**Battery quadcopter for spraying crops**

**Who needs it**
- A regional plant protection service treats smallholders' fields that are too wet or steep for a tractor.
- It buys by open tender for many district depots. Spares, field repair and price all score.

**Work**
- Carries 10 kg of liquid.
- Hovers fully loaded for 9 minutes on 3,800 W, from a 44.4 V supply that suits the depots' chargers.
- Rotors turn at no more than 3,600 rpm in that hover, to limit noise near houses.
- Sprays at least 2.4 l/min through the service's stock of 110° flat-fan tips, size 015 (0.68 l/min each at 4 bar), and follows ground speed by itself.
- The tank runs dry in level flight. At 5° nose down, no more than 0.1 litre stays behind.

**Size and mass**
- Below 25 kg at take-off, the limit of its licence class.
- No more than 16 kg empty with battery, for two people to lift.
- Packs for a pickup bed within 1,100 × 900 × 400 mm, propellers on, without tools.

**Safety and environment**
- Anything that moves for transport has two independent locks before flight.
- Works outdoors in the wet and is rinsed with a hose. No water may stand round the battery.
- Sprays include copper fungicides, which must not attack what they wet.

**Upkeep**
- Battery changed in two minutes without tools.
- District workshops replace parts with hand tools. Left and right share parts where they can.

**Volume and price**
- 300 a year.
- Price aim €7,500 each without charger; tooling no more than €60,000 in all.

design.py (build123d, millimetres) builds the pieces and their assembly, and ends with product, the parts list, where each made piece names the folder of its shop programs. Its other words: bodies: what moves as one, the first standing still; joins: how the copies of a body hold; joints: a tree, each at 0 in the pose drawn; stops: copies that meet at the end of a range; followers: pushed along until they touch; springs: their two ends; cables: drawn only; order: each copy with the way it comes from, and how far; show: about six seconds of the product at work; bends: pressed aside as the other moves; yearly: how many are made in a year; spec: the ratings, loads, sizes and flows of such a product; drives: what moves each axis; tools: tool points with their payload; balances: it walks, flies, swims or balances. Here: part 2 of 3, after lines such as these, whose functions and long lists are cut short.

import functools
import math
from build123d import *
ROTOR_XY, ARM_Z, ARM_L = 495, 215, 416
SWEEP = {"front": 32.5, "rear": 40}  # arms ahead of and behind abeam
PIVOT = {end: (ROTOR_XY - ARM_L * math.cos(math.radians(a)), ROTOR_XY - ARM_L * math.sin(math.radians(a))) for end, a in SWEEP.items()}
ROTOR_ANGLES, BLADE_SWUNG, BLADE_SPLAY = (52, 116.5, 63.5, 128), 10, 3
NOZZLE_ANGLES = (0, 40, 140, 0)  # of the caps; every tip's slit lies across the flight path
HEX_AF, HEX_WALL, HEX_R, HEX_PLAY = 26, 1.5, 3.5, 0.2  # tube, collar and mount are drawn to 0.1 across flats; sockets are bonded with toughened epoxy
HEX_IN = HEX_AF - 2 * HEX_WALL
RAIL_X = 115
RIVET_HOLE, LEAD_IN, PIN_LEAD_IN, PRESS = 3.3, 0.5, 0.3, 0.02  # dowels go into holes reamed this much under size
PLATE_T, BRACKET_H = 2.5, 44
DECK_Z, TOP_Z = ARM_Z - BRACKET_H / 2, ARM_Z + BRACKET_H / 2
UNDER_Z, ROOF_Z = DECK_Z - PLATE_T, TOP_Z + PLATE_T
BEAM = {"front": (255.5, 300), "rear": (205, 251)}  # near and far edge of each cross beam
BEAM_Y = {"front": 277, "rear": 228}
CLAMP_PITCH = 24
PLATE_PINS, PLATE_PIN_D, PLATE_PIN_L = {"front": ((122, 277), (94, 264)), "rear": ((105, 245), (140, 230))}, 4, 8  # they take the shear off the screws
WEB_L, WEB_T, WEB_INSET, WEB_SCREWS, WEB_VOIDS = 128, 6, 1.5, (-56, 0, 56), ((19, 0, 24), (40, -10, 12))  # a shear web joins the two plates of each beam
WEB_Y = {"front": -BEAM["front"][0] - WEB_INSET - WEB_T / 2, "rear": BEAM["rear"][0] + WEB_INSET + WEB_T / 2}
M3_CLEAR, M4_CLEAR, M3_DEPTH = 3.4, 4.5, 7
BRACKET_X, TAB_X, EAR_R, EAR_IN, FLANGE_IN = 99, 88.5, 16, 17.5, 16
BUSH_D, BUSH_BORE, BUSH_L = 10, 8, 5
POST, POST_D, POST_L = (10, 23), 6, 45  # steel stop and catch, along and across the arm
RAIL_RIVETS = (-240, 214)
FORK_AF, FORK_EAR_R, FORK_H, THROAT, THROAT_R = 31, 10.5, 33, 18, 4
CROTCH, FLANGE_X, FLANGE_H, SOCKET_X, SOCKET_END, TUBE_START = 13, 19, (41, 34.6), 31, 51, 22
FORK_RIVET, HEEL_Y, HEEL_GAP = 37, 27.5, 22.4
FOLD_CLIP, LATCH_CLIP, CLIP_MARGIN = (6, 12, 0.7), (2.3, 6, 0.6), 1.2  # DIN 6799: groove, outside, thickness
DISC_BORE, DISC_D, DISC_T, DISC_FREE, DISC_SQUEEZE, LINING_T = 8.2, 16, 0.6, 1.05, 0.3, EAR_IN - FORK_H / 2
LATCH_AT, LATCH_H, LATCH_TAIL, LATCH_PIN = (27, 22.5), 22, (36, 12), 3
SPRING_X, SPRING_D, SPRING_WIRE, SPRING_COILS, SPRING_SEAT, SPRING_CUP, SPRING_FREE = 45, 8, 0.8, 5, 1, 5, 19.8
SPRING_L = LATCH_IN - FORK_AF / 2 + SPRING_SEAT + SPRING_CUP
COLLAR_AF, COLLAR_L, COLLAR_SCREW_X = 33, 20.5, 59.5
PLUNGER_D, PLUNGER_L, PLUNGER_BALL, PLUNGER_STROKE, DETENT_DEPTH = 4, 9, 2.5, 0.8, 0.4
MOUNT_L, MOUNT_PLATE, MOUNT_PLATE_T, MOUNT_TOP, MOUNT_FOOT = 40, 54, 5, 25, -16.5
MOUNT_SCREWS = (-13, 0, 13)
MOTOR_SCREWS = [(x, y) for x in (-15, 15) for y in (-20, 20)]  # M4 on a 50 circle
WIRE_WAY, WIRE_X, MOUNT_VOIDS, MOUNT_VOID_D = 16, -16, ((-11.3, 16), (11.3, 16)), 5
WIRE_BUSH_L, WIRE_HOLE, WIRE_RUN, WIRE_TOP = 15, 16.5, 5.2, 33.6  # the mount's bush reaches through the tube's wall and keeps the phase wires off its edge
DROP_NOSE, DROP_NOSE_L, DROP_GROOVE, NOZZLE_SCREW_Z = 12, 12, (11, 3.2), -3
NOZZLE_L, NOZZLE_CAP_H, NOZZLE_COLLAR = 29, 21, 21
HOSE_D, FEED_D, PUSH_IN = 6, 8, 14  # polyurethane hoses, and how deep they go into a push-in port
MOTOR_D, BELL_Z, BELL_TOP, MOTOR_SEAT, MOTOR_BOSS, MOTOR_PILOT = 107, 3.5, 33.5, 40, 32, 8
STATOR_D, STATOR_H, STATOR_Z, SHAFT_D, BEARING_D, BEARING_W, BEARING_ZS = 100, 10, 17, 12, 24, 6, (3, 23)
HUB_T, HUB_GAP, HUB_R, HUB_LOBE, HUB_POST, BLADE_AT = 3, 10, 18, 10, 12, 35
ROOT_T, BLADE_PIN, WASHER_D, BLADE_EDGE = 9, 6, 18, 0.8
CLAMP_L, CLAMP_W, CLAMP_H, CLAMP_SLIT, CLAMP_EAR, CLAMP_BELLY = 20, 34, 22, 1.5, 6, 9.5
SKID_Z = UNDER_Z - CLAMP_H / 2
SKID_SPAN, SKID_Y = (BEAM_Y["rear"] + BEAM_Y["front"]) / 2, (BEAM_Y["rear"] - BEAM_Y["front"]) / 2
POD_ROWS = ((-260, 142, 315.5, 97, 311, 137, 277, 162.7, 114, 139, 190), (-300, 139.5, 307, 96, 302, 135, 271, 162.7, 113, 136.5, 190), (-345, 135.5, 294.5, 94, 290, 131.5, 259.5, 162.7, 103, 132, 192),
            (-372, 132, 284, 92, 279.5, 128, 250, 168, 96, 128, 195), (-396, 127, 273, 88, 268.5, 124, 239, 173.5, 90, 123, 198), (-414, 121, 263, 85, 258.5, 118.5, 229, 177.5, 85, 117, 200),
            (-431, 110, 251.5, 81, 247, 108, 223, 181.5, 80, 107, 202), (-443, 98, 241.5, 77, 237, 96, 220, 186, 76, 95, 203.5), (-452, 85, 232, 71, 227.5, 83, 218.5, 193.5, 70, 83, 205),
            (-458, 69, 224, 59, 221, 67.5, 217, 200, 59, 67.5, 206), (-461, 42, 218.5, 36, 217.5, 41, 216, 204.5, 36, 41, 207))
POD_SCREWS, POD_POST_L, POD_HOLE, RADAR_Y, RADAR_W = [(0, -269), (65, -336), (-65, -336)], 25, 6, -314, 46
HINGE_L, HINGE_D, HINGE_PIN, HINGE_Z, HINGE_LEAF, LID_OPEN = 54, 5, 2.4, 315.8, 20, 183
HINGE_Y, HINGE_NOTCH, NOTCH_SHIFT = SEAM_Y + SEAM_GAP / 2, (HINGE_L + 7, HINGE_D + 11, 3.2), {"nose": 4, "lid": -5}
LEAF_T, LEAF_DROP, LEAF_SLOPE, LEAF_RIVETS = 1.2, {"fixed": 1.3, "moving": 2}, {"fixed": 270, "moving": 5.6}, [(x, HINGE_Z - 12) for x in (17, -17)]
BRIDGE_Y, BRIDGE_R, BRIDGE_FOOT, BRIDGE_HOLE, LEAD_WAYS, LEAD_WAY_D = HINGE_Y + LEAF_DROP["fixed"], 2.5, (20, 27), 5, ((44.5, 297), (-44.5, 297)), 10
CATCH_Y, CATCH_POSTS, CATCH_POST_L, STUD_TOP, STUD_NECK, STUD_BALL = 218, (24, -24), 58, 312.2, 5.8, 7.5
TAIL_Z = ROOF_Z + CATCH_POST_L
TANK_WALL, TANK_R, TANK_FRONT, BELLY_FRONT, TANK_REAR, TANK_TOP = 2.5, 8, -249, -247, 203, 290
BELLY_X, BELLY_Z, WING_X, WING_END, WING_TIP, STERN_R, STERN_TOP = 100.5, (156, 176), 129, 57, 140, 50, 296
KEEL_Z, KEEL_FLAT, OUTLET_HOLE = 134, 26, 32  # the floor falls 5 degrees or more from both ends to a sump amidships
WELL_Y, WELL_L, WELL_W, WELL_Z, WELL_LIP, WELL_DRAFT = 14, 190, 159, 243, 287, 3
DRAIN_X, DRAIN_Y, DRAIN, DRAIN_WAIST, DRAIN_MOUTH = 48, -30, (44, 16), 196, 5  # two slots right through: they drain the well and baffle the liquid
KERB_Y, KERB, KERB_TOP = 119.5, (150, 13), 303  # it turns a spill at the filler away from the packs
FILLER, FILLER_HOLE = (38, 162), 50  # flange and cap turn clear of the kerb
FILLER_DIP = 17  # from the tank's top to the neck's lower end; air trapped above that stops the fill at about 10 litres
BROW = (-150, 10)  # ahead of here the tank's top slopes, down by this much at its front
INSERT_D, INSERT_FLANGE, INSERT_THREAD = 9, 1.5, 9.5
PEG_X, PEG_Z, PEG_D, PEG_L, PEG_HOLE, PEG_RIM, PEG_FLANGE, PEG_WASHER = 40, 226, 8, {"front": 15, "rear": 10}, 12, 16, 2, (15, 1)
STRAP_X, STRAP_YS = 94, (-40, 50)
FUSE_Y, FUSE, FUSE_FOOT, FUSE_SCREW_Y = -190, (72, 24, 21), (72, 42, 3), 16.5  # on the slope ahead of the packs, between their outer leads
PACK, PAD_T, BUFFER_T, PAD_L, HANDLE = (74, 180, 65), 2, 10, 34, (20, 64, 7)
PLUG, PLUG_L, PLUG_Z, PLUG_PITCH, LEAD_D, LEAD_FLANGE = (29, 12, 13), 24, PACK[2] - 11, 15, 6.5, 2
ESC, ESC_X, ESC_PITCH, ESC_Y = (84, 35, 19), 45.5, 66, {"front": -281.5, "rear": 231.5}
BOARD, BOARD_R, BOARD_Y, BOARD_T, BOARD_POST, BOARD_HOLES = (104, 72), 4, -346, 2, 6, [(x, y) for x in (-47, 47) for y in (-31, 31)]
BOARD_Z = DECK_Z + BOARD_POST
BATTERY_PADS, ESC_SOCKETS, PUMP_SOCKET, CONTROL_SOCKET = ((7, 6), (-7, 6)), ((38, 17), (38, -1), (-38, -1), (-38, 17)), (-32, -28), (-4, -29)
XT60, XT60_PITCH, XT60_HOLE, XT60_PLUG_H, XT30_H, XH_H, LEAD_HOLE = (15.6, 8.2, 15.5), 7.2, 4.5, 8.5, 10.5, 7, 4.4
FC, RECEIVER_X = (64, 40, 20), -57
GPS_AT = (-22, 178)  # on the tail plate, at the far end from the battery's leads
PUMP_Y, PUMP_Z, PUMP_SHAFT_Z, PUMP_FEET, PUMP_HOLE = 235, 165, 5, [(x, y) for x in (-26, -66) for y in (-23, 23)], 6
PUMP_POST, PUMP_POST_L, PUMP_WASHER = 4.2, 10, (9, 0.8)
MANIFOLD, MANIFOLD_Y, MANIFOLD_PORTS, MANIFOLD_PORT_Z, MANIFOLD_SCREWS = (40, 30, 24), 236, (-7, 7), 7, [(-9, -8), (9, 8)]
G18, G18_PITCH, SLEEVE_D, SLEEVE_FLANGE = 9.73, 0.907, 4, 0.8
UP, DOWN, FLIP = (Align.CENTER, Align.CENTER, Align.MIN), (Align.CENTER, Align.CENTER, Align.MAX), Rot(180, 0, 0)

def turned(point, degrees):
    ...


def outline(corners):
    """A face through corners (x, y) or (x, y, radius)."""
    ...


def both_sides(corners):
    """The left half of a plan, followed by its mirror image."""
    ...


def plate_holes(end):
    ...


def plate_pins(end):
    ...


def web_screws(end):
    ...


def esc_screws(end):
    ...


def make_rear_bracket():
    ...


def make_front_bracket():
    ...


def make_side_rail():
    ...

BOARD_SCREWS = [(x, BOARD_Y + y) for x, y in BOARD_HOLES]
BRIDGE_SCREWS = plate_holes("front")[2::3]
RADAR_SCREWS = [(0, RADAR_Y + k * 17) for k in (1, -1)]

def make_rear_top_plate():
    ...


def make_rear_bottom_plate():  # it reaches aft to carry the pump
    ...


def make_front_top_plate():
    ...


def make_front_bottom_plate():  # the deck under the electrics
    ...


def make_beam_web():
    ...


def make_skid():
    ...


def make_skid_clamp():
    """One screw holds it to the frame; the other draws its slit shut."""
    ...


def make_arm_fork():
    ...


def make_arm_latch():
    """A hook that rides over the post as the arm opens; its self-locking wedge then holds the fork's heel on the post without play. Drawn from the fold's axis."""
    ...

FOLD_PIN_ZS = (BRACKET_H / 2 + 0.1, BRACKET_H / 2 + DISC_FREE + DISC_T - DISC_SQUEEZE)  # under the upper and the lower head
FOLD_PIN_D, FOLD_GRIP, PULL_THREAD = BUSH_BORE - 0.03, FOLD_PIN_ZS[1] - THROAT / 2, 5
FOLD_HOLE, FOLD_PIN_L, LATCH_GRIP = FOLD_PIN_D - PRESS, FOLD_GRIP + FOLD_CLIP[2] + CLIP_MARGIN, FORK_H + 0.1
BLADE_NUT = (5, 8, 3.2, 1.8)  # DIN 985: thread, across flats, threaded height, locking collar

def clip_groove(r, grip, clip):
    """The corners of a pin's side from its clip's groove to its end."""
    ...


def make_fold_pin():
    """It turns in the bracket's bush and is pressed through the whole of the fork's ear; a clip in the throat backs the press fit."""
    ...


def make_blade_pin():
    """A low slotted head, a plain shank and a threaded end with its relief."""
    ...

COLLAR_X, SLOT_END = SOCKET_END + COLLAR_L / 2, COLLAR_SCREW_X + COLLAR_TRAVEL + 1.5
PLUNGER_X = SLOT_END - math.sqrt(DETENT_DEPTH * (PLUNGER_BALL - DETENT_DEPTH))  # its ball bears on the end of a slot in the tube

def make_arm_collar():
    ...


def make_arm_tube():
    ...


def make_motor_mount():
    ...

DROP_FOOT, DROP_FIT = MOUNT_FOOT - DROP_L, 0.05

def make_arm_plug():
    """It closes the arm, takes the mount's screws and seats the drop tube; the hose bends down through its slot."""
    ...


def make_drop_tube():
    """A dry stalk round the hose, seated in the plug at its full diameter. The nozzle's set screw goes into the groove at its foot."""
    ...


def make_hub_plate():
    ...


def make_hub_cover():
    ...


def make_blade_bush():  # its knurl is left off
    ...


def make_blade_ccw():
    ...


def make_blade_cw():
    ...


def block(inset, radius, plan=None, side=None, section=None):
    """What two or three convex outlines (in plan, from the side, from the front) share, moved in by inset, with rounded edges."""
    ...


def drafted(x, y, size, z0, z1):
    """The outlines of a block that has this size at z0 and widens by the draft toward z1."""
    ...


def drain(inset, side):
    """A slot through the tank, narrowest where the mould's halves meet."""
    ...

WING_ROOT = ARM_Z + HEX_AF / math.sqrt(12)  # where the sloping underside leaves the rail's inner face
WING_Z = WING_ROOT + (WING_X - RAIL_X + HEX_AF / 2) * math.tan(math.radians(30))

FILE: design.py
@functools.cache
def tank_body(inset=0.0):
    """The tank as a solid; with inset, the room for the liquid. Its wings lie on the rails' upper faces."""
    brow = [(TANK_FRONT, TANK_TOP - BROW[1]), (BROW[0], TANK_TOP)]
    under = WING_ROOT - (RAIL_X - HEX_AF / 2 - 70) * math.tan(math.radians(30))
    with BuildPart() as tank:
        add(block(inset, TANK_R + 4, plan=both_sides([(BELLY_X, BELLY_FRONT), (BELLY_X, TANK_REAR)]), side=[(BELLY_FRONT, BELLY_Z[0]), (TANK_REAR, BELLY_Z[1]), (TANK_REAR, TOP_Z), (BELLY_FRONT, TOP_Z)]))
        add(block(inset, TANK_R, plan=both_sides([(BELLY_X, 60), (BELLY_X, TANK_REAR, STERN_R)]), side=[(70, 200), (TANK_REAR + 10, 200), (TANK_REAR + 10, STERN_TOP), (70, STERN_TOP)],
                  section=both_sides([(BELLY_X + 5, 190), (BELLY_X + 5, TANK_TOP - 6), (BELLY_X - 22, STERN_TOP + 1)])))
        add(block(inset, TANK_R, plan=both_sides([(WING_X, TANK_FRONT), (WING_X, WING_END), (BELLY_X - 8, WING_TIP)]), side=[*brow, (WING_TIP + 10, TANK_TOP), (WING_TIP + 10, under), (TANK_FRONT, under)],
                  section=both_sides([(70, under), (WING_X + 10, WING_Z + 10 * math.tan(math.radians(30))), (WING_X + 10, 300)])))
        keel = [(BELLY_FRONT + 4, BELLY_Z[0] - 2), (-KEEL_FLAT, KEEL_Z), (KEEL_FLAT, KEEL_Z), (TANK_REAR - 20, BELLY_Z[1] + 2)]
        add(block(inset, TANK_R, side=[*keel, (TANK_REAR - 20, 200), (BELLY_FRONT + 4, 200)], section=both_sides([(KEEL_FLAT - 2, KEEL_Z - 1), (BELLY_X - 8, BELLY_Z[1] - 6), (BELLY_X - 8, 210)])))
        add(block(-inset, 6, **drafted(0, WELL_Y, (WELL_W, WELL_L), WELL_Z, 330)), mode=Mode.SUBTRACT)
        mouth = lambda middle, size: [(middle + u, z) for u, z in both_sides([(size / 2 + rise, WELL_LIP + rise) for rise in (-20, 30)])]
        add(block(-inset, 9, side=mouth(WELL_Y, WELL_L), section=mouth(0, WELL_W)), mode=Mode.SUBTRACT)
        add(block(inset, 5, **drafted(0, KERB_Y, KERB, KERB_TOP, WELL_LIP - 6)))
        add([drain(inset, side) for side in (1, -1)], mode=Mode.SUBTRACT)
        fillet(tank.edges(Select.NEW), DRAIN_MOUTH - inset)
    return tank.part


PEGS = {end: [Location((side * PEG_X, y, PEG_Z), (turn, 0, 0)) for side in (1, -1)] for end, y, turn in (("front", TANK_FRONT, 90), ("rear", TANK_REAR, -90))}
STRAP_INSERTS = [Location((side * STRAP_X, y, TANK_TOP)) for y in STRAP_YS for side in (1, -1)]
FUSE_AT = Location((0, FUSE_Y, TANK_TOP - BROW[1] * (BROW[0] - FUSE_Y) / (BROW[0] - TANK_FRONT)), (math.degrees(math.atan2(BROW[1], BROW[0] - TANK_FRONT)), 0, 0))
FUSE_INSERTS = [FUSE_AT * Pos(0, side * FUSE_SCREW_Y, 0) for side in (1, -1)]
TANK_INSERTS = [*PEGS["front"], *PEGS["rear"], *STRAP_INSERTS, *FUSE_INSERTS]
OUTLET_AT, FILLER_AT = Pos(0, 0, KEEL_Z) * FLIP, Location((*FILLER, STERN_TOP))
TANK_HOLES = ((TANK_INSERTS, INSERT_D), ([OUTLET_AT], OUTLET_HOLE), ([FILLER_AT], FILLER_HOLE))


def make_tank():
    with BuildPart() as tank:
        add(tank_body())
        add(tank_body(TANK_WALL), mode=Mode.SUBTRACT)
        for places, d in TANK_HOLES:
            with Locations(*places):
                Cylinder(d / 2, 2 * TANK_WALL + 2, mode=Mode.SUBTRACT)
    return tank.part


# ---------------------------------------------------------------- bought: fasteners
def turned_part(profile):
    """A round piece from its (radius, height) corners."""
    with BuildPart() as part:
        with BuildSketch(Plane.XZ):
            add(outline(profile))
        revolve(axis=Axis.Z)
    return part.part


def ring(bore, outside, z0, z1):
    return turned_part([(bore / 2, z0), (outside / 2, z0), (outside / 2, z1), (bore / 2, z1)])


@functools.cache
def screw(d, length, cap=False):
    """ISO 7380 button head, or ISO 4762 cap head."""
    head, high, key = {(3, False): (5.7, 1.65, 2), (4, False): (7.6, 2.2, 2.5), (4, True): (7, 4, 3)}[d, cap]
    crown = [(head / 2, high - 0.4), (head / 2 - 0.4, high)] if cap else [(head / 2, 0.15 * high), (0.38 * head, 0.75 * high, 0.3 * head), (0.2 * head, high)]
    with BuildPart() as part:
        add(turned_part([(0, -length), (0.38 * d, -length), (d / 2, 0.12 * d - length), (d / 2, 0), (head / 2, 0), *crown, (0, high)]))
        with BuildSketch(Plane.XY.offset(high)):
            RegularPolygon(key / 2, 6, major_radius=False)
        extrude(amount=-0.6 * high, mode=Mode.SUBTRACT)
    return part.part


SET_SCREW_L = 5


def set_screw():
    with BuildPart() as part:
        add(turned_part([(0, -SET_SCREW_L), (1.15, -SET_SCREW_L), (1.5, 0.35 - SET_SCREW_L), (1.5, 0), (0, 0)]))
        with BuildSketch():
            RegularPolygon(0.75, 6, major_radius=False)
        extrude(amount=-2, mode=Mode.SUBTRACT)
    return part.part


def e_clip(groove, outside, thick):
    with BuildPart() as clip:
        add(ring(groove, outside, 0, thick))
        Box(outside, 0.85 * groove, thick, align=(Align.MIN, Align.CENTER, Align.MIN), mode=Mode.SUBTRACT)
    return clip.part


def make_plate_pin():  # drawn as driven in
    r, wall = PLATE_PIN_D / 2, 0.8
    with BuildPart() as pin:
        add(turned_part([(r - wall, 0), (r - 0.4, 0), (r, -0.7), (r, 0.7 - PLATE_PIN_L), (r - 0.4, -PLATE_PIN_L), (r - wall, -PLATE_PIN_L)]))
        Box(PLATE_PIN_D, 0.5, PLATE_PIN_L, align=(Align.MIN, Align.CENTER, Align.MAX), mode=Mode.SUBTRACT)
    return pin.part


def make_latch_pin():
    r = LATCH_PIN / 2 - 0.015
    return turned_part([(0, 1), (2.5, 1), (2.5, 0), (r, 0), *clip_groove(r, LATCH_GRIP, LATCH_CLIP)])


def make_disc_spring():  # drawn unloaded
    return turned_part([(DISC_D / 2, 0), (DISC_D / 2, DISC_T), (DISC_BORE / 2, DISC_FREE), (DISC_BORE / 2, DISC_FREE - DISC_T)])


def make_plunger_body():
    r, bore = PLUNGER_D / 2, PLUNGER_BALL / 2 + 0.05
    with BuildPart() as body:
        add(turned_part([(0, -PLUNGER_L), (r - 0.3, -PLUNGER_L), (r, 0.3 - PLUNGER_L), (r, -0.3), (r - 0.3, 0), (bore, 0), (bore, -0.6 * PLUNGER_L), (0, -0.6 * PLUNGER_L)]))
        with Locations((0, 0, -PLUNGER_L)):
            Box(PLUNGER_D, 0.6, 1.4, mode=Mode.SUBTRACT)
    return body.part


def make_plunger_ball():
    with BuildPart() as ball:
        with Locations((0, 0, PLUNGER_STROKE - PLUNGER_BALL / 2)):
            Sphere(PLUNGER_BALL / 2)
    return ball.part


def dowel(d, length):
    return turned_part([(0, 0), (0.4 * d, 0), (d / 2, 0.1 * d), (d / 2, length - 0.1 * d), (0.4 * d, length), (0, length)])


def rivet(grip):
    return turned_part([(1, 1.3), (2.1, 1.05), (3.35, 0.45), (3.35, 0), (1.6, 0), (1.6, -grip), (2.3, -grip), (2.3, -grip - 1.3), (1.7, -grip - 3.2), (1, -grip - 3.2)])


def standoff(length, stud=0):
    """M3, 5.5 across flats, tapped at the top, with a stud or a second tapped hole below."""
    with BuildPart() as part:
        with BuildSketch():
            RegularPolygon(2.75, 6, major_radius=False)
        extrude(amount=length)
        with Locations((0, 0, length)):
            Cylinder(1.5, min(10, length - 1), align=DOWN, mode=Mode.SUBTRACT)
        Cylinder(1.5, stud or 10, align=DOWN if stud else UP, mode=Mode.ADD if stud else Mode.SUBTRACT)
    return part.part


def nut(d, across, high, collar=0):
    with BuildPart() as part:
        with BuildSketch():
            RegularPolygon(across / 2, 6, major_radius=False)
        extrude(amount=high)
        if collar:
            Cylinder(across / 2 - 0.4, high + collar, align=UP)
        Cylinder(d / 2, 20, mode=Mode.SUBTRACT)
    return part.part


def grommet(hole, bore, outside, panel, flange):
    return turned_part([(bore / 2, -flange), (outside / 2, -flange), (outside / 2, 0), (hole / 2, 0), (hole / 2, panel), (outside / 2, panel), (outside / 2, panel + flange), (bore / 2, panel + flange)])


def small_grommet():
    return grommet(LEAD_WAY_D, LEAD_D - 0.5, 13, PLATE_T, LEAD_FLANGE)


def sleeve(length):
    """A flanged spacer through a rubber mount: the screw tightens on it, and its flange is wider than the hole."""
    return turned_part([(1.6, SLEEVE_FLANGE), (4.5, SLEEVE_FLANGE), (4.5, 0), (SLEEVE_D / 2, 0), (SLEEVE_D / 2, -length), (1.6, -length)])


def top_hat(hole, bore, outside, panel, flange):  # one half of a two-part rubber mount
    return turned_part([(bore / 2, flange), (outside / 2, flange), (outside / 2, 0), (hole / 2, 0), (hole / 2, -panel / 2), (bore / 2, -panel / 2)])


def make_fold_bush():  # sold oversize for an H7 bore, drawn as pressed in
    return turned_part([(BUSH_BORE / 2, 0), (BUSH_D / 2, 0), (BUSH_D / 2, 0.5 - BUSH_L), (BUSH_D / 2 - 0.2, -BUSH_L), (BUSH_BORE / 2, -BUSH_L)])


def make_latch_spring():
    return ring(SPRING_D - 2 * SPRING_WIRE, SPRING_D, 0, SPRING_L)


# ---------------------------------------------------------------- bought: motor
def make_motor_base():
    with BuildPart() as base:
        Cylinder(31, BELL_Z, align=UP)
        Cylinder(BEARING_D / 2 + 3, BEARING_ZS[1] + BEARING_W, align=UP)
        with Locations(*MOTOR_SCREWS):
            Cylinder(4.5, 9, align=UP)
            Cylinder(2, 9, align=UP, mode=Mode.SUBTRACT)
        with Locations((0, 0, BEARING_ZS[0]), (0, 0, BEARING_ZS[1])):
            Cylinder(BEARING_D / 2, BEARING_W, align=UP, mode=Mode.SUBTRACT)
        with Locations((0, 0, 1)):
            Cylinder(BEARING_D / 2 - 1.5, BELL_TOP, align=UP, mode=Mode.SUBTRACT)
        with BuildSketch():  # the leads come down from the coils through a window between the screw bosses
            with Locations((WIRE_X - 3, 0)):
                RectangleRounded(11.5, WIRE_WAY - 1, 2)
        extrude(amount=BELL_Z, mode=Mode.SUBTRACT)
    return base.part


def make_motor_stator():
    with BuildPart() as stator:
        with BuildSketch(Plane.XY.offset(STATOR_Z)):
            Circle(STATOR_D / 2)
            with PolarLocations(STATOR_D / 2 - 6, 36):
                Rectangle(16, 1.6, mode=Mode.SUBTRACT)
            with PolarLocations(25, 6):
                Circle(7.5, mode=Mode.SUBTRACT)
            Circle(BEARING_D / 2 + 3, mode=Mode.SUBTRACT)
        extrude(amount=STATOR_H / 2, both=True)
        with Locations((0, 0, STATOR_Z)), PolarLocations(STATOR_D / 2 - 7.5, 36, 5):
            Box(11, 4.4, STATOR_H + 8)  # coils
    return stator.part


def make_motor_magnets():
    with BuildPart() as magnets:
        add(ring(STATOR_D + 0.6, MOTOR_D - 3, STATOR_Z - 6, STATOR_Z + 6))
        with Locations((0, 0, STATOR_Z)), PolarLocations(STATOR_D / 2, 42):
            Box(3, 1.2, 12, mode=Mode.SUBTRACT)
    return magnets.part


def make_motor_bell():
    r, under = MOTOR_D / 2, BELL_TOP - 2.5
    with BuildPart() as bell:
        add(turned_part([(0, 1.5), (SHAFT_D / 2, 1.5), (SHAFT_D / 2, BEARING_ZS[1] + BEARING_W), (SHAFT_D / 2 + 1.5, BEARING_ZS[1] + BEARING_W), (SHAFT_D / 2 + 1.5, under - 1), (MOTOR_BOSS / 2, under - 1), (MOTOR_BOSS / 2, under), (r - 1.5, under), (r - 1.5, BELL_Z), (r, BELL_Z),
                         (r, BELL_TOP, 1), (MOTOR_BOSS / 2, BELL_TOP), (MOTOR_BOSS / 2, MOTOR_SEAT), (MOTOR_PILOT / 2 - 0.02, MOTOR_SEAT), (MOTOR_PILOT / 2 - 0.02, MOTOR_SEAT + 2), (MOTOR_PILOT / 2 - 0.5, MOTOR_SEAT + 2.5), (0, MOTOR_SEAT + 2.5)]))
        with Locations((0, 0, MOTOR_SEAT)), GridLocations(0, 2 * HUB_POST, 1, 2):
            Cylinder(2, 10, align=DOWN, mode=Mode.SUBTRACT)
    return bell.part


# ---------------------------------------------------------------- bought: liquid circuit
def make_nozzle_body():
    """A socket for the drop tube, and under it a push-in port for the hose. Screen and anti-drip valve lie inside; the bayonet for the cap is at its foot."""
    r, socket, port, floor = NOZZLE_COLLAR / 2, DROP_NOSE / 2, HOSE_D / 2 + 0.1, -DROP_NOSE_L - 0.5
    with BuildPart() as body:
        add(turned_part([(socket, 0), (r - 1, 0), (r, -1), (r, -5), (8, -7), (8, -NOZZLE_L - 10), (2, -NOZZLE_L - 10), (2, floor - PUSH_IN), (port, floor - PUSH_IN), (port, floor), (socket, floor)]))
        with Locations(Plane.XZ), Locations((0, NOZZLE_SCREW_Z)):
            Cylinder(1.5, r, align=DOWN, mode=Mode.SUBTRACT)
    return body.part


def make_nozzle_cap():
    with BuildPart() as cap:
        add(turned_part([(8, 0), (13, 0, 1), (13, -15), (11, -NOZZLE_CAP_H), (6, -NOZZLE_CAP_H), (6, -12), (8, -12)]))
        with Locations((0, 0, -NOZZLE_CAP_H)), PolarLocations(11, 12, 15):
            Box(4, 2, 6, align=UP)  # grip ribs
        for side in (1, -1):
            with BuildSketch(Plane.XZ):
                add(outline([(side * 10, 0), (side * 20, 0, 3), (side * 20, -NOZZLE_CAP_H, 3), (side * 10, -NOZZLE_CAP_H)]))
            extrude(amount=2.5, both=True)
    return cap.part


def make_nozzle_tip():
    with BuildPart() as tip:
        add(turned_part([(1.5, -10), (8, -10), (8, -12), (6, -12), (6, -NOZZLE_CAP_H - 2), (4, -NOZZLE_CAP_H - 5), (0.5, -NOZZLE_CAP_H - 5), (0.5, -NOZZLE_CAP_H), (1.5, -NOZZLE_CAP_H + 2)]))
        with Locations((0, 0, -NOZZLE_CAP_H - 5)):
            Box(14, 1.2, 5, mode=Mode.SUBTRACT)  # the slit that spreads the fan
    return tip.part


MANIFOLD_INLET_Z, METER_STUD, METER_L = 9, 7, 42


def make_manifold():
    """A moulded block: one inlet aft, two push-in outlets to each side, two brass threads on top."""
    w, length, high = MANIFOLD
    with BuildPart() as manifold:
        with BuildSketch():
            RectangleRounded(w, length, 2)
        extrude(amount=high)
        with Locations(Plane.YZ), Locations(*[(y, MANIFOLD_PORT_Z) for y in MANIFOLD_PORTS]):
            Cylinder(2, w, mode=Mode.SUBTRACT)
            with Locations((0, 0, w / 2), (0, 0, -w / 2)):
                Cylinder(HOSE_D / 2 + 0.1, 2 * PUSH_IN, mode=Mode.SUBTRACT)
        with Locations(Plane.XZ.offset(-length / 2)), Locations((0, MANIFOLD_INLET_Z)):
            Cylinder(G18 / 2, METER_STUD + 1, align=UP, mode=Mode.SUBTRACT)  # G1/8 (ISO 228)
            Cylinder(3.5, length - 4, align=UP, mode=Mode.SUBTRACT)
        with Locations(*[(x, y, high) for x, y in MANIFOLD_SCREWS]):
            Cylinder(1.5, M3_DEPTH, align=DOWN, mode=Mode.SUBTRACT)
    return manifold.part


def make_flow_meter():  # screwed in with thread sealant
    with BuildPart() as meter:
        add(turned_part([(2.5, -METER_STUD), (G18 / 2, -METER_STUD), (G18 / 2, 0), (8, 0), (8, 5), (13, 7), (13, 24), (7.5, 26), (7.5, METER_L), (4.1, METER_L), (4.1, 28), (2.5, 28)]))
        with Locations((14, 0, 15)):
            Box(8, 12, 12)  # Hall sensor
    return meter.part


PUMP_L, PUMP_PORT, PUMP_PORT_Z, PUMP_PAD, PUMP_FOOT_T = 76, 38, -10, 2.5, 2.5
PUMP_TOP = UNDER_Z - PUMP_PAD - PUMP_Z


def make_pump_housing():
    with BuildPart() as pump:
        with BuildSketch(Plane.YZ):
            RectangleRounded(44, 40, 8)
        extrude(amount=15, both=True)
        with Locations(Plane.YZ), Locations((0, PUMP_SHAFT_Z)):
            Cylinder(17.5, PUMP_L, align=DOWN)
        with BuildSketch(Plane.XY.offset(PUMP_TOP)):
            with Locations((-46, 0)):
                RectangleRounded(52, 58, 5)
            with Locations(*PUMP_FEET):
                Circle(PUMP_HOLE / 2, mode=Mode.SUBTRACT)
        extrude(amount=-PUMP_FOOT_T)
        with Locations((-46, 0, PUMP_TOP)):
            Box(52, 24, 7, align=DOWN)  # saddle
        with Locations(Plane.YZ), Locations((0, PUMP_PORT_Z / 2)):
            Cylinder(8, 29, align=UP)  # spring housing of the bypass valve
        with Locations(Plane.XZ), Locations((0, PUMP_PORT_Z)):
            Cylinder(7.5, 2 * PUMP_PORT)
            Cylinder(2.5, 2 * PUMP_PORT, mode=Mode.SUBTRACT)
        with Locations((0, PUMP_PORT, PUMP_PORT_Z), (0, -PUMP_PORT, PUMP_PORT_Z)):
            Cylinder(4.1, 26, rotation=(90, 0, 0), mode=Mode.SUBTRACT)
        with Locations(Plane.YZ):
            with Locations((0, PUMP_SHAFT_Z, -4)):
                Cylinder(7, 14, mode=Mode.SUBTRACT)  # the eccentric's room
            with Locations((0, PUMP_SHAFT_Z, -45)):
                Cylinder(10.5, 42, mode=Mode.SUBTRACT)
            with Locations((0, PUMP_SHAFT_Z)):
                Cylinder(2.5, PUMP_L, align=DOWN, mode=Mode.SUBTRACT)
    return pump.part


def make_pump_rotor():
    with BuildPart() as rotor:
        with Locations(Plane.YZ):
            with Locations((0, PUMP_SHAFT_Z, -36)):
                Cylinder(2.5, 71.8)
            with Locations((0, PUMP_SHAFT_Z, -45)):
                Cylinder(10, 41.8)
            with Locations((0, PUMP_SHAFT_Z + 1, -4)):
                Cylinder(5.5, 8)  # eccentric, 1 mm throw
    return rotor.part


NECK_H, NECK_D, GASKET_T = 10, 60, 1.5
SUMP_D, SUMP_BORE, SUMP_FLOOR, SUMP_PORT, SUMP_PORT_Z = 36, 28, NECK_H + 0.8 * GASKET_T, 26, 22


def make_tank_outlet():  # spin-weld neck, flush with the sump's floor inside
    return turned_part([(SUMP_BORE / 2, -TANK_WALL), (OUTLET_HOLE / 2, -TANK_WALL), (OUTLET_HOLE / 2, 0), (22, 0), (22, 1.5), (SUMP_D / 2, 1.5), (SUMP_D / 2, NECK_H), (SUMP_BORE / 2, NECK_H)])


def make_sump_cap():
    """Unscrewed, it drains the tank and brings the strainer out. Its elbow swivels."""
    with BuildPart() as cap:
        add(turned_part([(SUMP_D / 2, 2), (21, 2), (21, SUMP_FLOOR + 2.5, 1.5), (7.5, SUMP_FLOOR + 2.5), (7.5, SUMP_PORT_Z + 7.5, 3), (0, SUMP_PORT_Z + 7.5), (0, SUMP_FLOOR), (SUMP_D / 2, SUMP_FLOOR)]))
        with Locations((0, 0, 2)), PolarLocations(23, 14):
            Cylinder(3, NECK_H + 2, align=UP, mode=Mode.SUBTRACT)
        with Locations(Plane.XZ), Locations((0, SUMP_PORT_Z)):
            Cylinder(7, SUMP_PORT, align=UP)
            Cylinder(3, SUMP_PORT, align=UP, mode=Mode.SUBTRACT)
            with Locations((0, 0, SUMP_PORT)):
                Cylinder(FEED_D / 2 + 0.1, PUSH_IN, align=DOWN, mode=Mode.SUBTRACT)
        Cylinder(3.2, SUMP_PORT_Z + 3.2, align=UP, mode=Mode.SUBTRACT)
    return cap.part


def make_sump_strainer():  # 22 cm2 of 50-mesh gauze, drawn as a cage
    with BuildPart() as strainer:
        add(turned_part([(0, -22), (11, -22), (11, SUMP_FLOOR), (10, SUMP_FLOOR), (10, -21), (0, -21)]))
        with Locations((0, 0, -19)), PolarLocations(10.5, 4):
            Box(6, 11, 28, align=UP, mode=Mode.SUBTRACT)
    return strainer.part


def make_filler_basket():  # it lifts out of the neck; its gauze is drawn as a cage
    with BuildPart() as basket:
        add(turned_part([(0, -45), (20, -45), (22.5, 2), (23, 2), (24.5, 3.5), (24.5, 5), (21.6, 5), (19, -44), (0, -44)]))
        with Locations((0, 0, -42)), PolarLocations(21, 6):
            Box(10, 16, 38, align=UP, mode=Mode.SUBTRACT)
    return basket.part


def make_tank_insert():  # blind spin-weld boss with a brass M4 thread
    return turned_part([(0, -INSERT_THREAD - 2), (INSERT_D / 2, -INSERT_THREAD - 2), (INSERT_D / 2, 0), (7, 0), (7, INSERT_FLANGE), (2, INSERT_FLANGE), (2, -INSERT_THREAD), (0, -INSERT_THREAD)])


def make_filler_neck():
    return turned_part([(23, -FILLER_DIP), (FILLER_HOLE / 2, -FILLER_DIP), (FILLER_HOLE / 2, 0), (33, 0), (33, 1.5), (NECK_D / 2, 1.5), (NECK_D / 2, NECK_H), (25, NECK_H), (25, 4), (23, 2)])


def make_filler_cap():
    with BuildPart() as cap:
        add(turned_part([(NECK_D / 2, 2), (33.5, 2), (33.5, NECK_H + 3, 1.5), (1, NECK_H + 3), (1, NECK_H + 0.8 * GASKET_T), (NECK_D / 2, NECK_H + 0.8 * GASKET_T)]))
        with Locations((0, 0, 2)), PolarLocations(35.5, 20):
            Cylinder(3, NECK_H + 2, align=UP, mode=Mode.SUBTRACT)
    return cap.part


# ---------------------------------------------------------------- bought: hinge and catch
def hinge_leaf(name, knuckles):
    """A leaf under the skin, with its knuckles in the seam; the pin lies along x."""
    slope, drop, way = LEAF_SLOPE[name], LEAF_DROP[name], 1 if name == "moving" else -1
    with BuildPart() as leaf:
        for start, spans in ((HINGE_D / 2 + 1, [(0, HINGE_L)]), (0, knuckles)):
            for x, width in spans:
                with BuildSketch(Plane.YZ.offset(x)):
                    add(outline([turned((u, -way * v), slope) for u, v in ((start, drop), (HINGE_LEAF, drop), (HINGE_LEAF, drop + LEAF_T), (start, drop + LEAF_T))]))
                    if not start:
                        Circle(HINGE_D / 2)
                extrude(amount=width / 2, both=True)
    return leaf.part


def make_hinge_fixed_leaf():
    with BuildPart() as leaf:
        add(hinge_leaf("fixed", [(-20, 14), (20, 14)]))
        Cylinder(HINGE_PIN / 2, HINGE_L, rotation=(0, 90, 0))
        with Locations(Plane.XZ), Locations(*[(x, z - HINGE_Z) for x, z in LEAF_RIVETS]):
            Cylinder(RIVET_HOLE / 2, 2 * HINGE_D, mode=Mode.SUBTRACT)
    return leaf.part


def make_hinge_moving_leaf():
    with BuildPart() as leaf:
        add(hinge_leaf("moving", [(0, 25.8)]))
        Cylinder(HINGE_PIN / 2 + 0.04, HINGE_L, rotation=(0, 90, 0), mode=Mode.SUBTRACT)
    return leaf.part


def make_catch_stud():  # its shoulder stops on the grommet, and its ball lies under it
    top, neck, ball, under = STUD_TOP - TAIL_Z, STUD_NECK / 2, STUD_BALL / 2, -LEAD_FLANGE
    return turned_part([(0, top), (9, top), (9, top - 2), (5, top - 2), (5, PLATE_T + LEAD_FLANGE), (neck, PLATE_T + LEAD_FLANGE), (neck, under + 0.1), (ball, under - 1.1, 1), (ball, under - 2.5, 2), (1.5, under - 6), (0, under - 6)])


def make_catch_post():
    return ring(4, 10, 0, CATCH_POST_L)


# ---------------------------------------------------------------- electrics
def case(size, radius, tapped=(), depth=6):
    """A potted unit standing on z = 0, with M3 holes in its underside."""
    with BuildPart() as unit:
        with BuildSketch():
            RectangleRounded(*size[:2], radius)
        extrude(amount=size[2])
        chamfer(unit.edges().group_by(Axis.Z)[-1], 1)
        if tapped:
            with Locations(*tapped):
                Cylinder(1.5, depth, align=UP, mode=Mode.SUBTRACT)
    return unit.part


ESC_TAPPED = [(k * ESC_PITCH / 2, 0) for k in (1, -1)]
RADAR_TAPPED = [(x, y - RADAR_Y) for x, y in RADAR_SCREWS]
RADAR_H, GPS_D, GPS_H, GPS_TAPE, RECEIVER, FOAM_T, FC_PAD = 22, 42, 8.5, 1, (40, 24, 11), 3, (64, 28)
FC_PORTS = [(11 * k, z) for z in (6, 14) for k in range(-2, 3)]


def make_speed_controller():
    with BuildPart() as esc:
        add(case(ESC, 3, ESC_TAPPED))
        with Locations((0, 0, ESC[2])), GridLocations(0, 4, 1, 7):
            Box(ESC[0] - 16, 2, 6, mode=Mode.SUBTRACT)  # cooling fins
    return esc.part


def make_flight_controller():
    with BuildPart() as unit:
        add(case(FC, 4))
        with Locations(*[(x, -FC[1] / 2, z) for x, z in FC_PORTS]):
            Box(8, 6, 4.5, mode=Mode.SUBTRACT)  # keyed sockets
    return unit.part


def make_gps():
    return turned_part([(0, 0), (GPS_D / 2, 0), (GPS_D / 2, GPS_H, 6), (0, GPS_H)])


def make_battery():
    """A six-cell pack."""
    with BuildPart() as pack:
        Box(*PACK, align=UP)
        fillet(pack.edges(), 5)
        with Locations((0, -PACK[1] / 2, PLUG_Z)):  # its socket, on a short lead as sold, is drawn in its front face
            Box(*PLUG, align=(Align.CENTER, Align.MIN, Align.CENTER), mode=Mode.SUBTRACT)
    return pack.part


def make_battery_handle():  # the pack's lifting loop
    def loop(out):
        return both_sides([(HANDLE[1] / 2, out), (HANDLE[1] / 2 - 8 + out / 2, out, 3 - out), (HANDLE[1] / 2 - 14 + out / 2, HANDLE[2] - STRAP_T + out, 4 + out)])

    with BuildPart() as handle:
        with BuildSketch(Plane.YZ):
            add(outline([*loop(STRAP_T), *reversed(loop(0))]))
        extrude(amount=HANDLE[0] / 2, both=True)
    return handle.part


def make_main_fuse():  # in its covered holder, on a foot with two screws
    with BuildPart() as fuse:
        add(case(FUSE, 3))
        Box(*FUSE_FOOT, align=UP)
        with GridLocations(0, 2 * FUSE_SCREW_Y, 1, 2):
            Cylinder(M4_CLEAR / 2, 4 * FUSE_FOOT[2], mode=Mode.SUBTRACT)
    return fuse.part


def make_battery_plug():
    with BuildPart() as plug:
        Box(*PLUG[:2], PLUG[2] + 0.04, align=(Align.CENTER, Align.MIN, Align.CENTER))
        Box(PLUG[0] + 2, PLUG_L, PLUG[2] + 1, align=(Align.CENTER, Align.MAX, Align.CENTER))
    return plug.part


STRAP_W, STRAP_T, PACK_Z = 20, 1.2, WELL_Z + PAD_T


def make_battery_strap():  # two halves that lap and part by hook and loop, drawn closed as one band
    def band(out):
        foot, top = TANK_TOP + INSERT_FLANGE + out, PACK_Z + PACK[2] + out
        return both_sides([(STRAP_X + 8, foot), (STRAP_X - 9 + out / 2, foot, 3 - out), (PACK[0] + 0.2 + out * 0.7, top, 4 + out)])

    with BuildPart() as strap:
        with BuildSketch(Plane.XZ):
            add(outline([*band(STRAP_T), *reversed(band(0))]))
        extrude(amount=STRAP_W / 2, both=True)
        with Locations((STRAP_X, 0, TANK_TOP), (-STRAP_X, 0, TANK_TOP)):
            Cylinder(2.1, 10, mode=Mode.SUBTRACT)
    return strap.part


PACK_GAP = 0.1
# Closed-cell foam under and round each end of the packs; between the ends, water runs off to the drains.
PAD_PLAN = both_sides([(WELL_W / 2 - 2, WELL_L / 2 - 2 - PAD_L, 5), (WELL_W / 2 - 2, WELL_L / 2 - 2, 5)])
BUFFER_PLAN = [*both_sides([(WELL_W / 2 + 0.4, WELL_L / 2 - PAD_L, 1), (WELL_W / 2 + 0.4, WELL_L / 2 + 0.4, 6)]), *reversed(both_sides([(PACK[0] + PACK_GAP / 2, WELL_L / 2 - PAD_L, 1), (PACK[0] + PACK_GAP / 2, PACK[1] / 2, 5)]))]


def foam(plan, thick):
    with BuildPart() as sheet:
        with BuildSketch():
            add(outline(plan))
        extrude(amount=thick)
    return sheet.part


def make_battery_pad():
    return foam(PAD_PLAN, PAD_T)


def make_battery_buffer():
    return foam(BUFFER_PLAN, BUFFER_T)


def xt60(high):
    """A housing with two cut corners as its key."""
    w, d = XT60[0] / 2, XT60[1] / 2
    with BuildPart() as housing:
        with BuildSketch():
            add(outline([(w, -d), (w, d), (2.4 - w, d), (-w, d - 2.4), (-w, 2.4 - d), (2.4 - w, -d)]))
        extrude(amount=high)
    return housing.part


def make_power_socket():
    with BuildPart() as socket:
        add(xt60(XT60[2]))
        with GridLocations(XT60_PITCH, 0, 2, 1):
            Cylinder(XT60_HOLE / 2 - 0.1, BOARD_T + 1.5, align=DOWN)
        with Locations((0, 0, XT60[2])), GridLocations(XT60_PITCH, 0, 2, 1):
            Cylinder(1.75, 7.5, align=DOWN, mode=Mode.SUBTRACT)
    return socket.part


def make_power_plug():
    with BuildPart() as plug:
        add(xt60(XT60_PLUG_H))
        with GridLocations(XT60_PITCH, 0, 2, 1):
            Cylinder(1.75, 7, align=DOWN)
    return plug.part


def make_power_board():
    with BuildPart() as board:
        with BuildSketch():
            RectangleRounded(*BOARD, BOARD_R)
            with Locations(*BOARD_HOLES):
                Circle(1.6, mode=Mode.SUBTRACT)
            with Locations(*BATTERY_PADS):
                Circle(LEAD_HOLE / 2, mode=Mode.SUBTRACT)
            with Locations(*ESC_SOCKETS), GridLocations(XT60_PITCH, 0, 2, 1):
                Circle(XT60_HOLE / 2, mode=Mode.SUBTRACT)
        extrude(amount=BOARD_T)
    return board.part


# ---------------------------------------------------------------- places; the corners run front left, rear left, rear right, front right
CORNERS = (("front", 1), ("rear", 1), ("rear", -1), ("front", -1))
CORNER_NAMES = ("front left", "rear left", "rear right", "front right")
HANDS = (-1, 1, -1, 1)  # clockwise, anticlockwise
AFT = {"front": -1, "rear": 1}

BRACKETS = [Location((side * PIVOT[end][0], AFT[end] * PIVOT[end][1], ARM_Z), (180 * (end == "front"), 180 * (side < 0), 0)) for end, side in CORNERS]
FORKS = [place * Rot(0, 0, SWEEP[end]) for place, (end, _) in zip(BRACKETS, CORNERS)]
ARMS = [Location(place.position, (0, 0, 90 - side * (90 - AFT[end] * SWEEP[end]))) for place, (end, side) in zip(BRACKETS, CORNERS)]
FLANKS = [place * Rot(0, 0, 90 * side * AFT[end]) for place, (end, side) in zip(ARMS, CORNERS)]  # upright, with x toward the latch
FOLD_PINS = [place * turn * Pos(0, 0, z) for place in FLANKS for turn, z in zip((Rot(), FLIP), FOLD_PIN_ZS)]
LATCH_PINS = [Location((fork * Pos(*LATCH_AT)).position, flank.orientation) * Rot(0, 0, 180) * Pos(0, 0, FORK_H / 2) for fork, flank in zip(FORKS, FLANKS)]
PLUNGERS = [place * Location((PLUNGER_X, HEX_AF / 2 - DETENT_DEPTH + PLUNGER_STROKE, 0), (90, 0, 0)) for place in FORKS]
MOUNTS = [place * Pos(ARM_L, 0, 0) for place in ARMS]
MOTORS = [place * Pos(0, 0, MOUNT_TOP) for place in MOUNTS]
ROTORS = [Location(place.position, (0, 0, angle)) for place, angle in zip(MOTORS, ROTOR_ANGLES)]
HUBS = [place * Pos(0, 0, MOTOR_SEAT) for place in ROTORS]
BLADE_PINS = [place * Rot(0, 0, turn) * Pos(BLADE_AT, 0, 0) for place in HUBS for turn in (0, 180)]
BLADES = [place * Pos(0, 0, HUB_T + HUB_GAP / 2) * Rot(0, 0, BLADE_SWUNG * (k == 7)) for k, place in enumerate(BLADE_PINS)]
NOZZLES = [Location((place * Pos(0, 0, DROP_FOOT)).position, (0, 0, angle)) for place, angle in zip(MOUNTS, NOZZLE_ANGLES)]
RAILS = [Location((side * RAIL_X, 0, ARM_Z), (0, 180 * (side < 0), 0)) for side in (1, -1)]
CLAMPS = [Location((side * RAIL_X, AFT[end] * BEAM_Y[end], SKID_Z), (0, 0, 180)) for end, side in CORNERS]
WEBS = [Location((0, y + WEB_T / 2, ARM_Z), (90, 0, 0)) for y in WEB_Y.values()]
PUMP_POSTS = [Pos(x, PUMP_Y + y, DECK_Z) * FLIP for x, y in PUMP_FEET]
WELL_ENDS = [Location((0, WELL_Y, WELL_Z), (0, 0, turn)) for turn in (0, 180)]
HINGE, PUMP, MANIFOLD_AT = Pos(0, HINGE_Y, HINGE_Z), Pos(0, PUMP_Y, PUMP_Z), Pos(0, MANIFOLD_Y, TOP_Z - MANIFOLD[2])
PACKS = [Pos(side * (PACK[0] + PACK_GAP) / 2, WELL_Y, PACK_Z) for side in (1, -1)]
BOARD_TOP = Pos(0, BOARD_Y, BOARD_Z + BOARD_T)
SOCKETS = [BOARD_TOP * Pos(*at) for at in ESC_SOCKETS]
CHIN_FLOOR = POD_ROWS[0][7]
GROMMET_GRIP, GROMMET_T = 1.5, 1.5
GROMMET_Z = UNDER_Z - POD_POST_L - GROMMET_T - GROMMET_GRIP
FC_Y = -sum(BEAM["front"]) / 2
LEAD_GUIDES = [Location((x, BRIDGE_Y, z), (90, 0, 0)) for x, z in LEAD_WAYS]


def sideways(place, x, y):
    """Two places on a piece's flanks, each with z pointing outward."""
    return [place * Location((x, side * y, 0), (-90 * side, 0, 0)) for side in (1, -1)]


def below(x, y, z):
    return Pos(x, y, z) * FLIP


# each copy's place, by piece
AT = {
    "Front bracket": [BRACKETS[0], BRACKETS[3]], "Rear bracket": BRACKETS[1:3], "Side rail": RAILS,
    "Front top plate": [Pos(0, 0, TOP_Z)], "Rear top plate": [Pos(0, 0, TOP_Z)], "Front bottom plate": [Pos(0, 0, UNDER_Z)], "Rear bottom plate": [Pos(0, 0, UNDER_Z)],
    "Plate screw, thread lock": [*(Pos(x, y, ROOF_Z) for end in BEAM for x, y in plate_holes(end) if (x, y) not in BRIDGE_SCREWS), *(below(x, y, UNDER_Z) for end in BEAM for x, y in plate_holes(end)[2::3])],
    "Plate pin": [place for end in BEAM for x, y in plate_pins(end) for place in (Pos(x, y, ROOF_Z), below(x, y, UNDER_Z))],
    "Beam web": WEBS, "Web screw": [place for end in BEAM for x, y in web_screws(end) for place in (Pos(x, y, ROOF_Z), below(x, y, UNDER_Z))],
    "Rail rivet": [rail * Location((-HEX_AF / 2 - (y > 0) * (RAIL_X - HEX_AF / 2 - BRACKET_X), y, 0), (0, -90, 0)) for rail in RAILS for y in RAIL_RIVETS],
    "Skid": [Location((0, SKID_Y, 0), (0, 0, turn)) for turn in (0, 180)], "Skid clamp": CLAMPS,
    "Clamp screw": [place * below(0, k * CLAMP_PITCH / 2, -CLAMP_EAR) for place in CLAMPS for k in (1, -1)],
    "Fold bush": [place * turn * Pos(0, 0, BRACKET_H / 2) for place in BRACKETS for turn in (Rot(), FLIP)], "Fold lining": [place * Pos(0, 0, -EAR_IN) for place in ARMS],
    "Fold post": [place * Pos(*POST, -POST_L / 2) for place in FORKS],
    "Fold pin": FOLD_PINS, "Fold clip": [place * Pos(0, 0, -FOLD_GRIP - FOLD_CLIP[2]) for place in FOLD_PINS],
    "Disc spring": [place * below(0, 0, -BRACKET_H / 2 - k * DISC_T) for place in ARMS for k in (0, 1)],
    "Arm fork": FORKS, "Arm latch": FORKS, "Latch pin": LATCH_PINS, "Latch clip": [place * Pos(0, 0, -LATCH_GRIP - LATCH_CLIP[2]) for place in LATCH_PINS],
    "Latch spring": [place * Location((SPRING_X, FORK_AF / 2 - SPRING_SEAT, 0), (-90, 0, 0)) for place in FORKS],
    "Arm tube": ARMS, "Arm collar": [place * Pos(COLLAR_X, 0, 0) for place in FORKS], "Plunger body": PLUNGERS, "Plunger ball": PLUNGERS,
    "Fork rivet": [p for place in ARMS for p in sideways(place, FORK_RIVET, FORK_AF / 2)], "Collar screw": [place * Location((COLLAR_SCREW_X, -COLLAR_AF / 2, 0), (90, 0, 0)) for place in FORKS],
    "Motor mount": MOUNTS, "Arm plug": MOUNTS, "Mount screw": [p for place in MOUNTS for x in MOUNT_SCREWS[::2] for p in sideways(place, x, FORK_AF / 2)],
    "Cable bush": [p for arm, mount in zip(ARMS, MOUNTS) for p in (arm * Location((CROTCH, 0, 0), (0, 90, 0)), mount * Pos(WIRE_X, 0, MOUNT_TOP - WIRE_BUSH_L))],
    "Drop tube": MOUNTS, "Drop screw": [p for place in MOUNTS for p in sideways(place, 0, FORK_AF / 2)],
    "Nozzle body": NOZZLES, "Nozzle screw": [place * Location((0, NOZZLE_COLLAR / 2, NOZZLE_SCREW_Z), (-90, 0, 0)) for place in NOZZLES],
    "Nozzle cap": [place * Pos(0, 0, -NOZZLE_L) for place in NOZZLES], "Nozzle tip": [Pos(place.position) * Pos(0, 0, -NOZZLE_L) for place in NOZZLES],
    "Motor base": MOTORS, "Motor stator": MOTORS, "Motor bearing": [place * Pos(0, 0, z) for place in MOTORS for z in BEARING_ZS], "Motor bell": ROTORS, "Motor magnets": ROTORS,
    "Motor screw": [place * below(x, y, -MOUNT_PLATE_T) for place in MOTORS for x, y in MOTOR_SCREWS],
    "Hub plate": HUBS, "Hub cover": [place * Pos(0, 0, HUB_T + HUB_GAP) for place in HUBS], "Hub post": [place * Pos(0, k * HUB_POST, HUB_T) for place in HUBS for k in (1, -1)],
    "Hub screw": [place * Pos(0, k * HUB_POST, 2 * HUB_T + HUB_GAP) for place in HUBS for k in (1, -1)],
    "Blade pin": [place * Pos(0, 0, 2 * HUB_T + HUB_GAP) for place in BLADE_PINS], "Blade nut": [place * FLIP for place in BLADE_PINS],
    "Blade washer": [place * Pos(0, 0, z) for place in BLADE_PINS for z in (HUB_T, HUB_T + (HUB_GAP + ROOT_T) / 2)],
    "Blade CW": [place for k, place in enumerate(BLADES) if HANDS[k // 2] < 0], "Blade CCW": [place for k, place in enumerate(BLADES) if HANDS[k // 2] > 0], "Blade bush": BLADES,
    "Tank": [Pos()], "Tank insert": TANK_INSERTS, "Filler neck": [FILLER_AT], "Filler basket": [FILLER_AT], "Filler gasket": [FILLER_AT * Pos(0, 0, NECK_H)], "Filler cap": [FILLER_AT],
    "Tank outlet": [OUTLET_AT], "Sump gasket": [OUTLET_AT * Pos(0, 0, NECK_H)], "Sump cap": [OUTLET_AT], "Sump strainer": [OUTLET_AT],
    "Peg bush": [web * Pos(side * PEG_X, PEG_Z - ARM_Z, 0) * face for web in WEBS for side in (1, -1) for face in (Pos(0, 0, WEB_T), FLIP)],
    "Front peg": [place * Pos(0, 0, INSERT_FLANGE) for place in PEGS["front"]], "Peg screw": [place * Pos(0, 0, INSERT_FLANGE + PEG_L["front"]) for place in PEGS["front"]],
    "Rear peg": [place * Pos(0, 0, INSERT_FLANGE) for place in PEGS["rear"]], "Peg washer": [place * Pos(0, 0, INSERT_FLANGE + PEG_L["rear"]) for place in PEGS["rear"]],
    "Tank screw": [place * Pos(0, 0, INSERT_FLANGE + PEG_L["rear"] + PEG_WASHER[1]) for place in PEGS["rear"]], "Strap screw": [place * Pos(0, 0, INSERT_FLANGE + STRAP_T) for place in STRAP_INSERTS],
    "Main fuse": [FUSE_AT * Pos(0, 0, INSERT_FLANGE)], "Fuse screw": [place * Pos(0, 0, INSERT_FLANGE + FUSE_FOOT[2]) for place in FUSE_INSERTS],
    "Pump housing": [PUMP], "Pump rotor": [PUMP], "Pump mount": [PUMP * place for x, y in PUMP_FEET for place in (Pos(x, y, PUMP_TOP), below(x, y, PUMP_TOP - PUMP_FOOT_T))],
    "Pump post": PUMP_POSTS, "Pump washer": [place * Pos(0, 0, PUMP_POST_L) for place in PUMP_POSTS], "Pump screw": [place * Pos(0, 0, PUMP_POST_L + PUMP_WASHER[1]) for place in PUMP_POSTS],
    "Manifold screw": [Pos(x, MANIFOLD_Y + y, ROOF_Z) for x, y in MANIFOLD_SCREWS],
    "Manifold": [MANIFOLD_AT], "Flow meter": [MANIFOLD_AT * Location((0, MANIFOLD[1] / 2, MANIFOLD_INLET_Z), (-90, 0, 0))],
    "Speed controller": [Pos(side * ESC_X, ESC_Y[end], DECK_Z) for end, side in CORNERS],
    "Unit screw": [*(below(x, y, UNDER_Z) for end in BEAM for x, y in esc_screws(end)), *(Pos(x, y, DECK_Z) for x, y in [*RADAR_SCREWS, *POD_SCREWS])],
    "Power board": [Pos(0, BOARD_Y, BOARD_Z)], "Board post": [Pos(x, y, DECK_Z) for x, y in BOARD_SCREWS], "Board nut": [below(x, y, UNDER_Z) for x, y in BOARD_SCREWS], "Board screw": [Pos(x, y, BOARD_Z + BOARD_T) for x, y in BOARD_SCREWS],
    "Power socket": SOCKETS, "Power plug": [place * Pos(0, 0, XT60[2]) for place in SOCKETS],
    "Controller pad": [Pos(0, FC_Y, ROOF_Z)], "Flight controller": [Pos(0, FC_Y, ROOF_Z + FOAM_T)], "Radio receiver": [Pos(RECEIVER_X, FC_Y, ROOF_Z)],
    "GPS pad": [Pos(*GPS_AT, TAIL_Z + PLATE_T)], "GPS and compass": [Pos(*GPS_AT, TAIL_Z + PLATE_T + GPS_TAPE)], "Radar altimeter": [below(0, RADAR_Y, UNDER_Z)],
    "Battery pad": WELL_ENDS, "Battery buffer": [place * Pos(0, 0, PAD_T) for place in WELL_ENDS], "Battery handle": [place * Pos(0, sum(STRAP_YS) / 2 - WELL_Y, PACK[2]) for place in PACKS],
    "Battery": PACKS, "Battery plug": [place * Pos(0, -PACK[1] / 2, PLUG_Z) for place in PACKS], "Battery strap": [Pos(0, y, 0) for y in STRAP_YS],
    "Nose": [Pos()], "Chin": [Pos()], "Seam tape": [Pos()], "Lid": [Pos()], "Hinge fixed leaf": [HINGE], "Hinge moving leaf": [HINGE],
    "Pod post": [Pos(x, y, UNDER_Z - POD_POST_L) for x, y in POD_SCREWS], "Pod grommet": [Pos(x, y, GROMMET_Z) for x, y in POD_SCREWS],
    "Pod sleeve": [below(x, y, GROMMET_Z - GROMMET_T) for x, y in POD_SCREWS], "Pod screw": [below(x, y, GROMMET_Z - GROMMET_T - SLEEVE_FLANGE) for x, y in POD_SCREWS],
    "Hinge bridge": [Pos()], "Bridge screw": [Pos(x, y, ROOF_Z + PLATE_T) for x, y in BRIDGE_SCREWS], "Hinge rivet": [Location((x, BRIDGE_Y + LEAF_T, z), (-90, 0, 0)) for x, z in LEAF_RIVETS],
    "Lead grommet": LEAD_GUIDES,
    "Catch post": [Pos(x, CATCH_Y, ROOF_Z) for x in CATCH_POSTS], "Catch screw": [*(below(x, CATCH_Y, TOP_Z) for x in CATCH_POSTS), *(Pos(x, CATCH_Y, TAIL_Z + PLATE_T) for x in CATCH_POSTS)],
    "Tail plate": [Pos(0, 0, TAIL_Z)], "Catch grommet": [Pos(0, CATCH_Y, TAIL_Z)], "Catch stud": [Pos(0, CATCH_Y, TAIL_Z)],
}


def copies(name, piece):
    return [place * piece for place in AT[name]]


if __name__ == "__main__":
    assembly = Compound(children=[
        *copies("Front bracket", make_front_bracket()),  # Front bracket
        *copies("Rear bracket", make_rear_bracket()),  # Rear bracket
        *copies("Side rail", make_side_rail()),  # Side rail
        *copies("Front top plate", make_front_top_plate()),  # Front top plate
        *copies("Rear top plate", make_rear_top_plate()),  # Rear top plate
        *copies("Front bottom plate", make_front_bottom_plate()),  # Front bottom plate
        *copies("Rear bottom plate", make_rear_bottom_plate()),  # Rear bottom plate
        *copies("Plate screw, thread lock", screw(4, 8)),  # Plate screw, thread lock
        *copies("Plate pin", make_plate_pin()),  # Plate pin
        *copies("Beam web", make_beam_web()),  # Beam web
        *copies("Web screw", screw(3, 8)),  # Web screw
        *copies("Rail rivet", rivet(4.5)),  # Rail rivet
        *copies("Skid", make_skid()),  # Skid
        *copies("Skid clamp", make_skid_clamp()),  # Skid clamp
        *copies("Clamp screw", screw(4, 25, cap=True)),  # Clamp screw
        *copies("Fold bush", make_fold_bush()),  # Fold bush
        *copies("Fold post", dowel(POST_D, POST_L)),  # Fold post
        *copies("Fold pin", make_fold_pin()),  # Fold pin
        *copies("Fold clip", e_clip(*FOLD_CLIP)),  # Fold clip
        *copies("Fold lining", ring(BUSH_D + 0.2, 2 * FORK_EAR_R, 0, LINING_T)),  # Fold lining
        *copies("Disc spring", make_disc_spring()),  # Disc spring
        *copies("Arm fork", make_arm_fork()),  # Arm fork
        *copies("Arm latch", make_arm_latch()),  # Arm latch
        *copies("Latch pin", make_latch_pin()),  # Latch pin
        *copies("Latch clip", e_clip(*LATCH_CLIP)),  # Latch clip
        *copies("Latch spring", make_latch_spring()),  # Latch spring
        *copies("Arm tube", make_arm_tube()),  # Arm tube
        *copies("Arm collar", make_arm_collar()),  # Arm collar
        *copies("Fork rivet", rivet(FORK_AF / 2 - HEX_IN / 2)),  # Fork rivet
        *copies("Collar screw", set_screw()),  # Collar screw
        *copies("Plunger body", make_plunger_body()),  # Plunger body
        *copies("Plunger ball", make_plunger_ball()),  # Plunger ball
        *copies("Motor mount", make_motor_mount()),  # Motor mount
        *copies("Arm plug", make_arm_plug()),  # Arm plug
        *copies("Mount screw", screw(3, 8)),  # Mount screw
        *copies("Cable bush", ring(WIRE_WAY - 1.6, WIRE_WAY - 0.1, 0, WIRE_BUSH_L)),  # Cable bush
        *copies("Drop screw", screw(3, 12)),  # Drop screw
        *copies("Drop tube", make_drop_tube()),  # Drop tube
        *copies("Nozzle body", make_nozzle_body()),  # Nozzle body
        *copies("Nozzle screw", set_screw()),  # Nozzle screw
        *copies("Nozzle cap", make_nozzle_cap()),  # Nozzle cap
        *copies("Nozzle tip", make_nozzle_tip()),  # Nozzle tip
        *copies("Motor base", make_motor_base()),  # Motor base
        *copies("Motor stator", make_motor_stator()),  # Motor stator
        *copies("Motor bearing", ring(SHAFT_D, BEARING_D, 0, BEARING_W)),  # Motor bearing
        *copies("Motor bell", make_motor_bell()),  # Motor bell
        *copies("Motor magnets", make_motor_magnets()),  # Motor magnets
        *copies("Motor screw", screw(4, 12, cap=True)),  # Motor screw
        *copies("Hub plate", make_hub_plate()),  # Hub plate
        *copies("Hub cover", make_hub_cover()),  # Hub cover
        *copies("Hub post", ring(4.2, 7, 0, HUB_GAP)),  # Hub post
        *copies("Hub screw", screw(4, 25)),  # Hub screw
        *copies("Blade pin", make_blade_pin()),  # Blade pin
        *copies("Blade nut", nut(*BLADE_NUT)),  # Blade nut
        *copies("Blade washer", ring(BLADE_PIN + 0.2, WASHER_D, 0, (HUB_GAP - ROOT_T) / 2)),  # Blade washer
        *copies("Blade CW", make_blade_cw()),  # Blade CW
        *copies("Blade CCW", make_blade_ccw()),  # Blade CCW
        *copies("Blade bush", make_blade_bush()),  # Blade bush
        *copies("Tank", make_tank()),  # Tank
        *copies("Tank insert", make_tank_insert()),  # Tank insert
        *copies("Tank outlet", make_tank_outlet()),  # Tank outlet
        *copies("Sump gasket", ring(SUMP_BORE, SUMP_D - 0.5, 0, GASKET_T)),  # Sump gasket
        *copies("Sump cap", make_sump_cap()),  # Sump cap
        *copies("Sump strainer", make_sump_strainer()),  # Sump strainer
        *copies("Filler neck", make_filler_neck()),  # Filler neck
        *copies("Filler basket", make_filler_basket()),  # Filler basket
        *copies("Filler gasket", ring(50, NECK_D - 0.5, 0, GASKET_T)),  # Filler gasket
        *copies("Filler cap", make_filler_cap()),  # Filler cap
        *copies("Peg bush", top_hat(PEG_HOLE, PEG_D, PEG_RIM, WEB_T, PEG_FLANGE)),  # Peg bush
        *copies("Front peg", ring(4.2, PEG_D, 0, PEG_L["front"])),  # Front peg
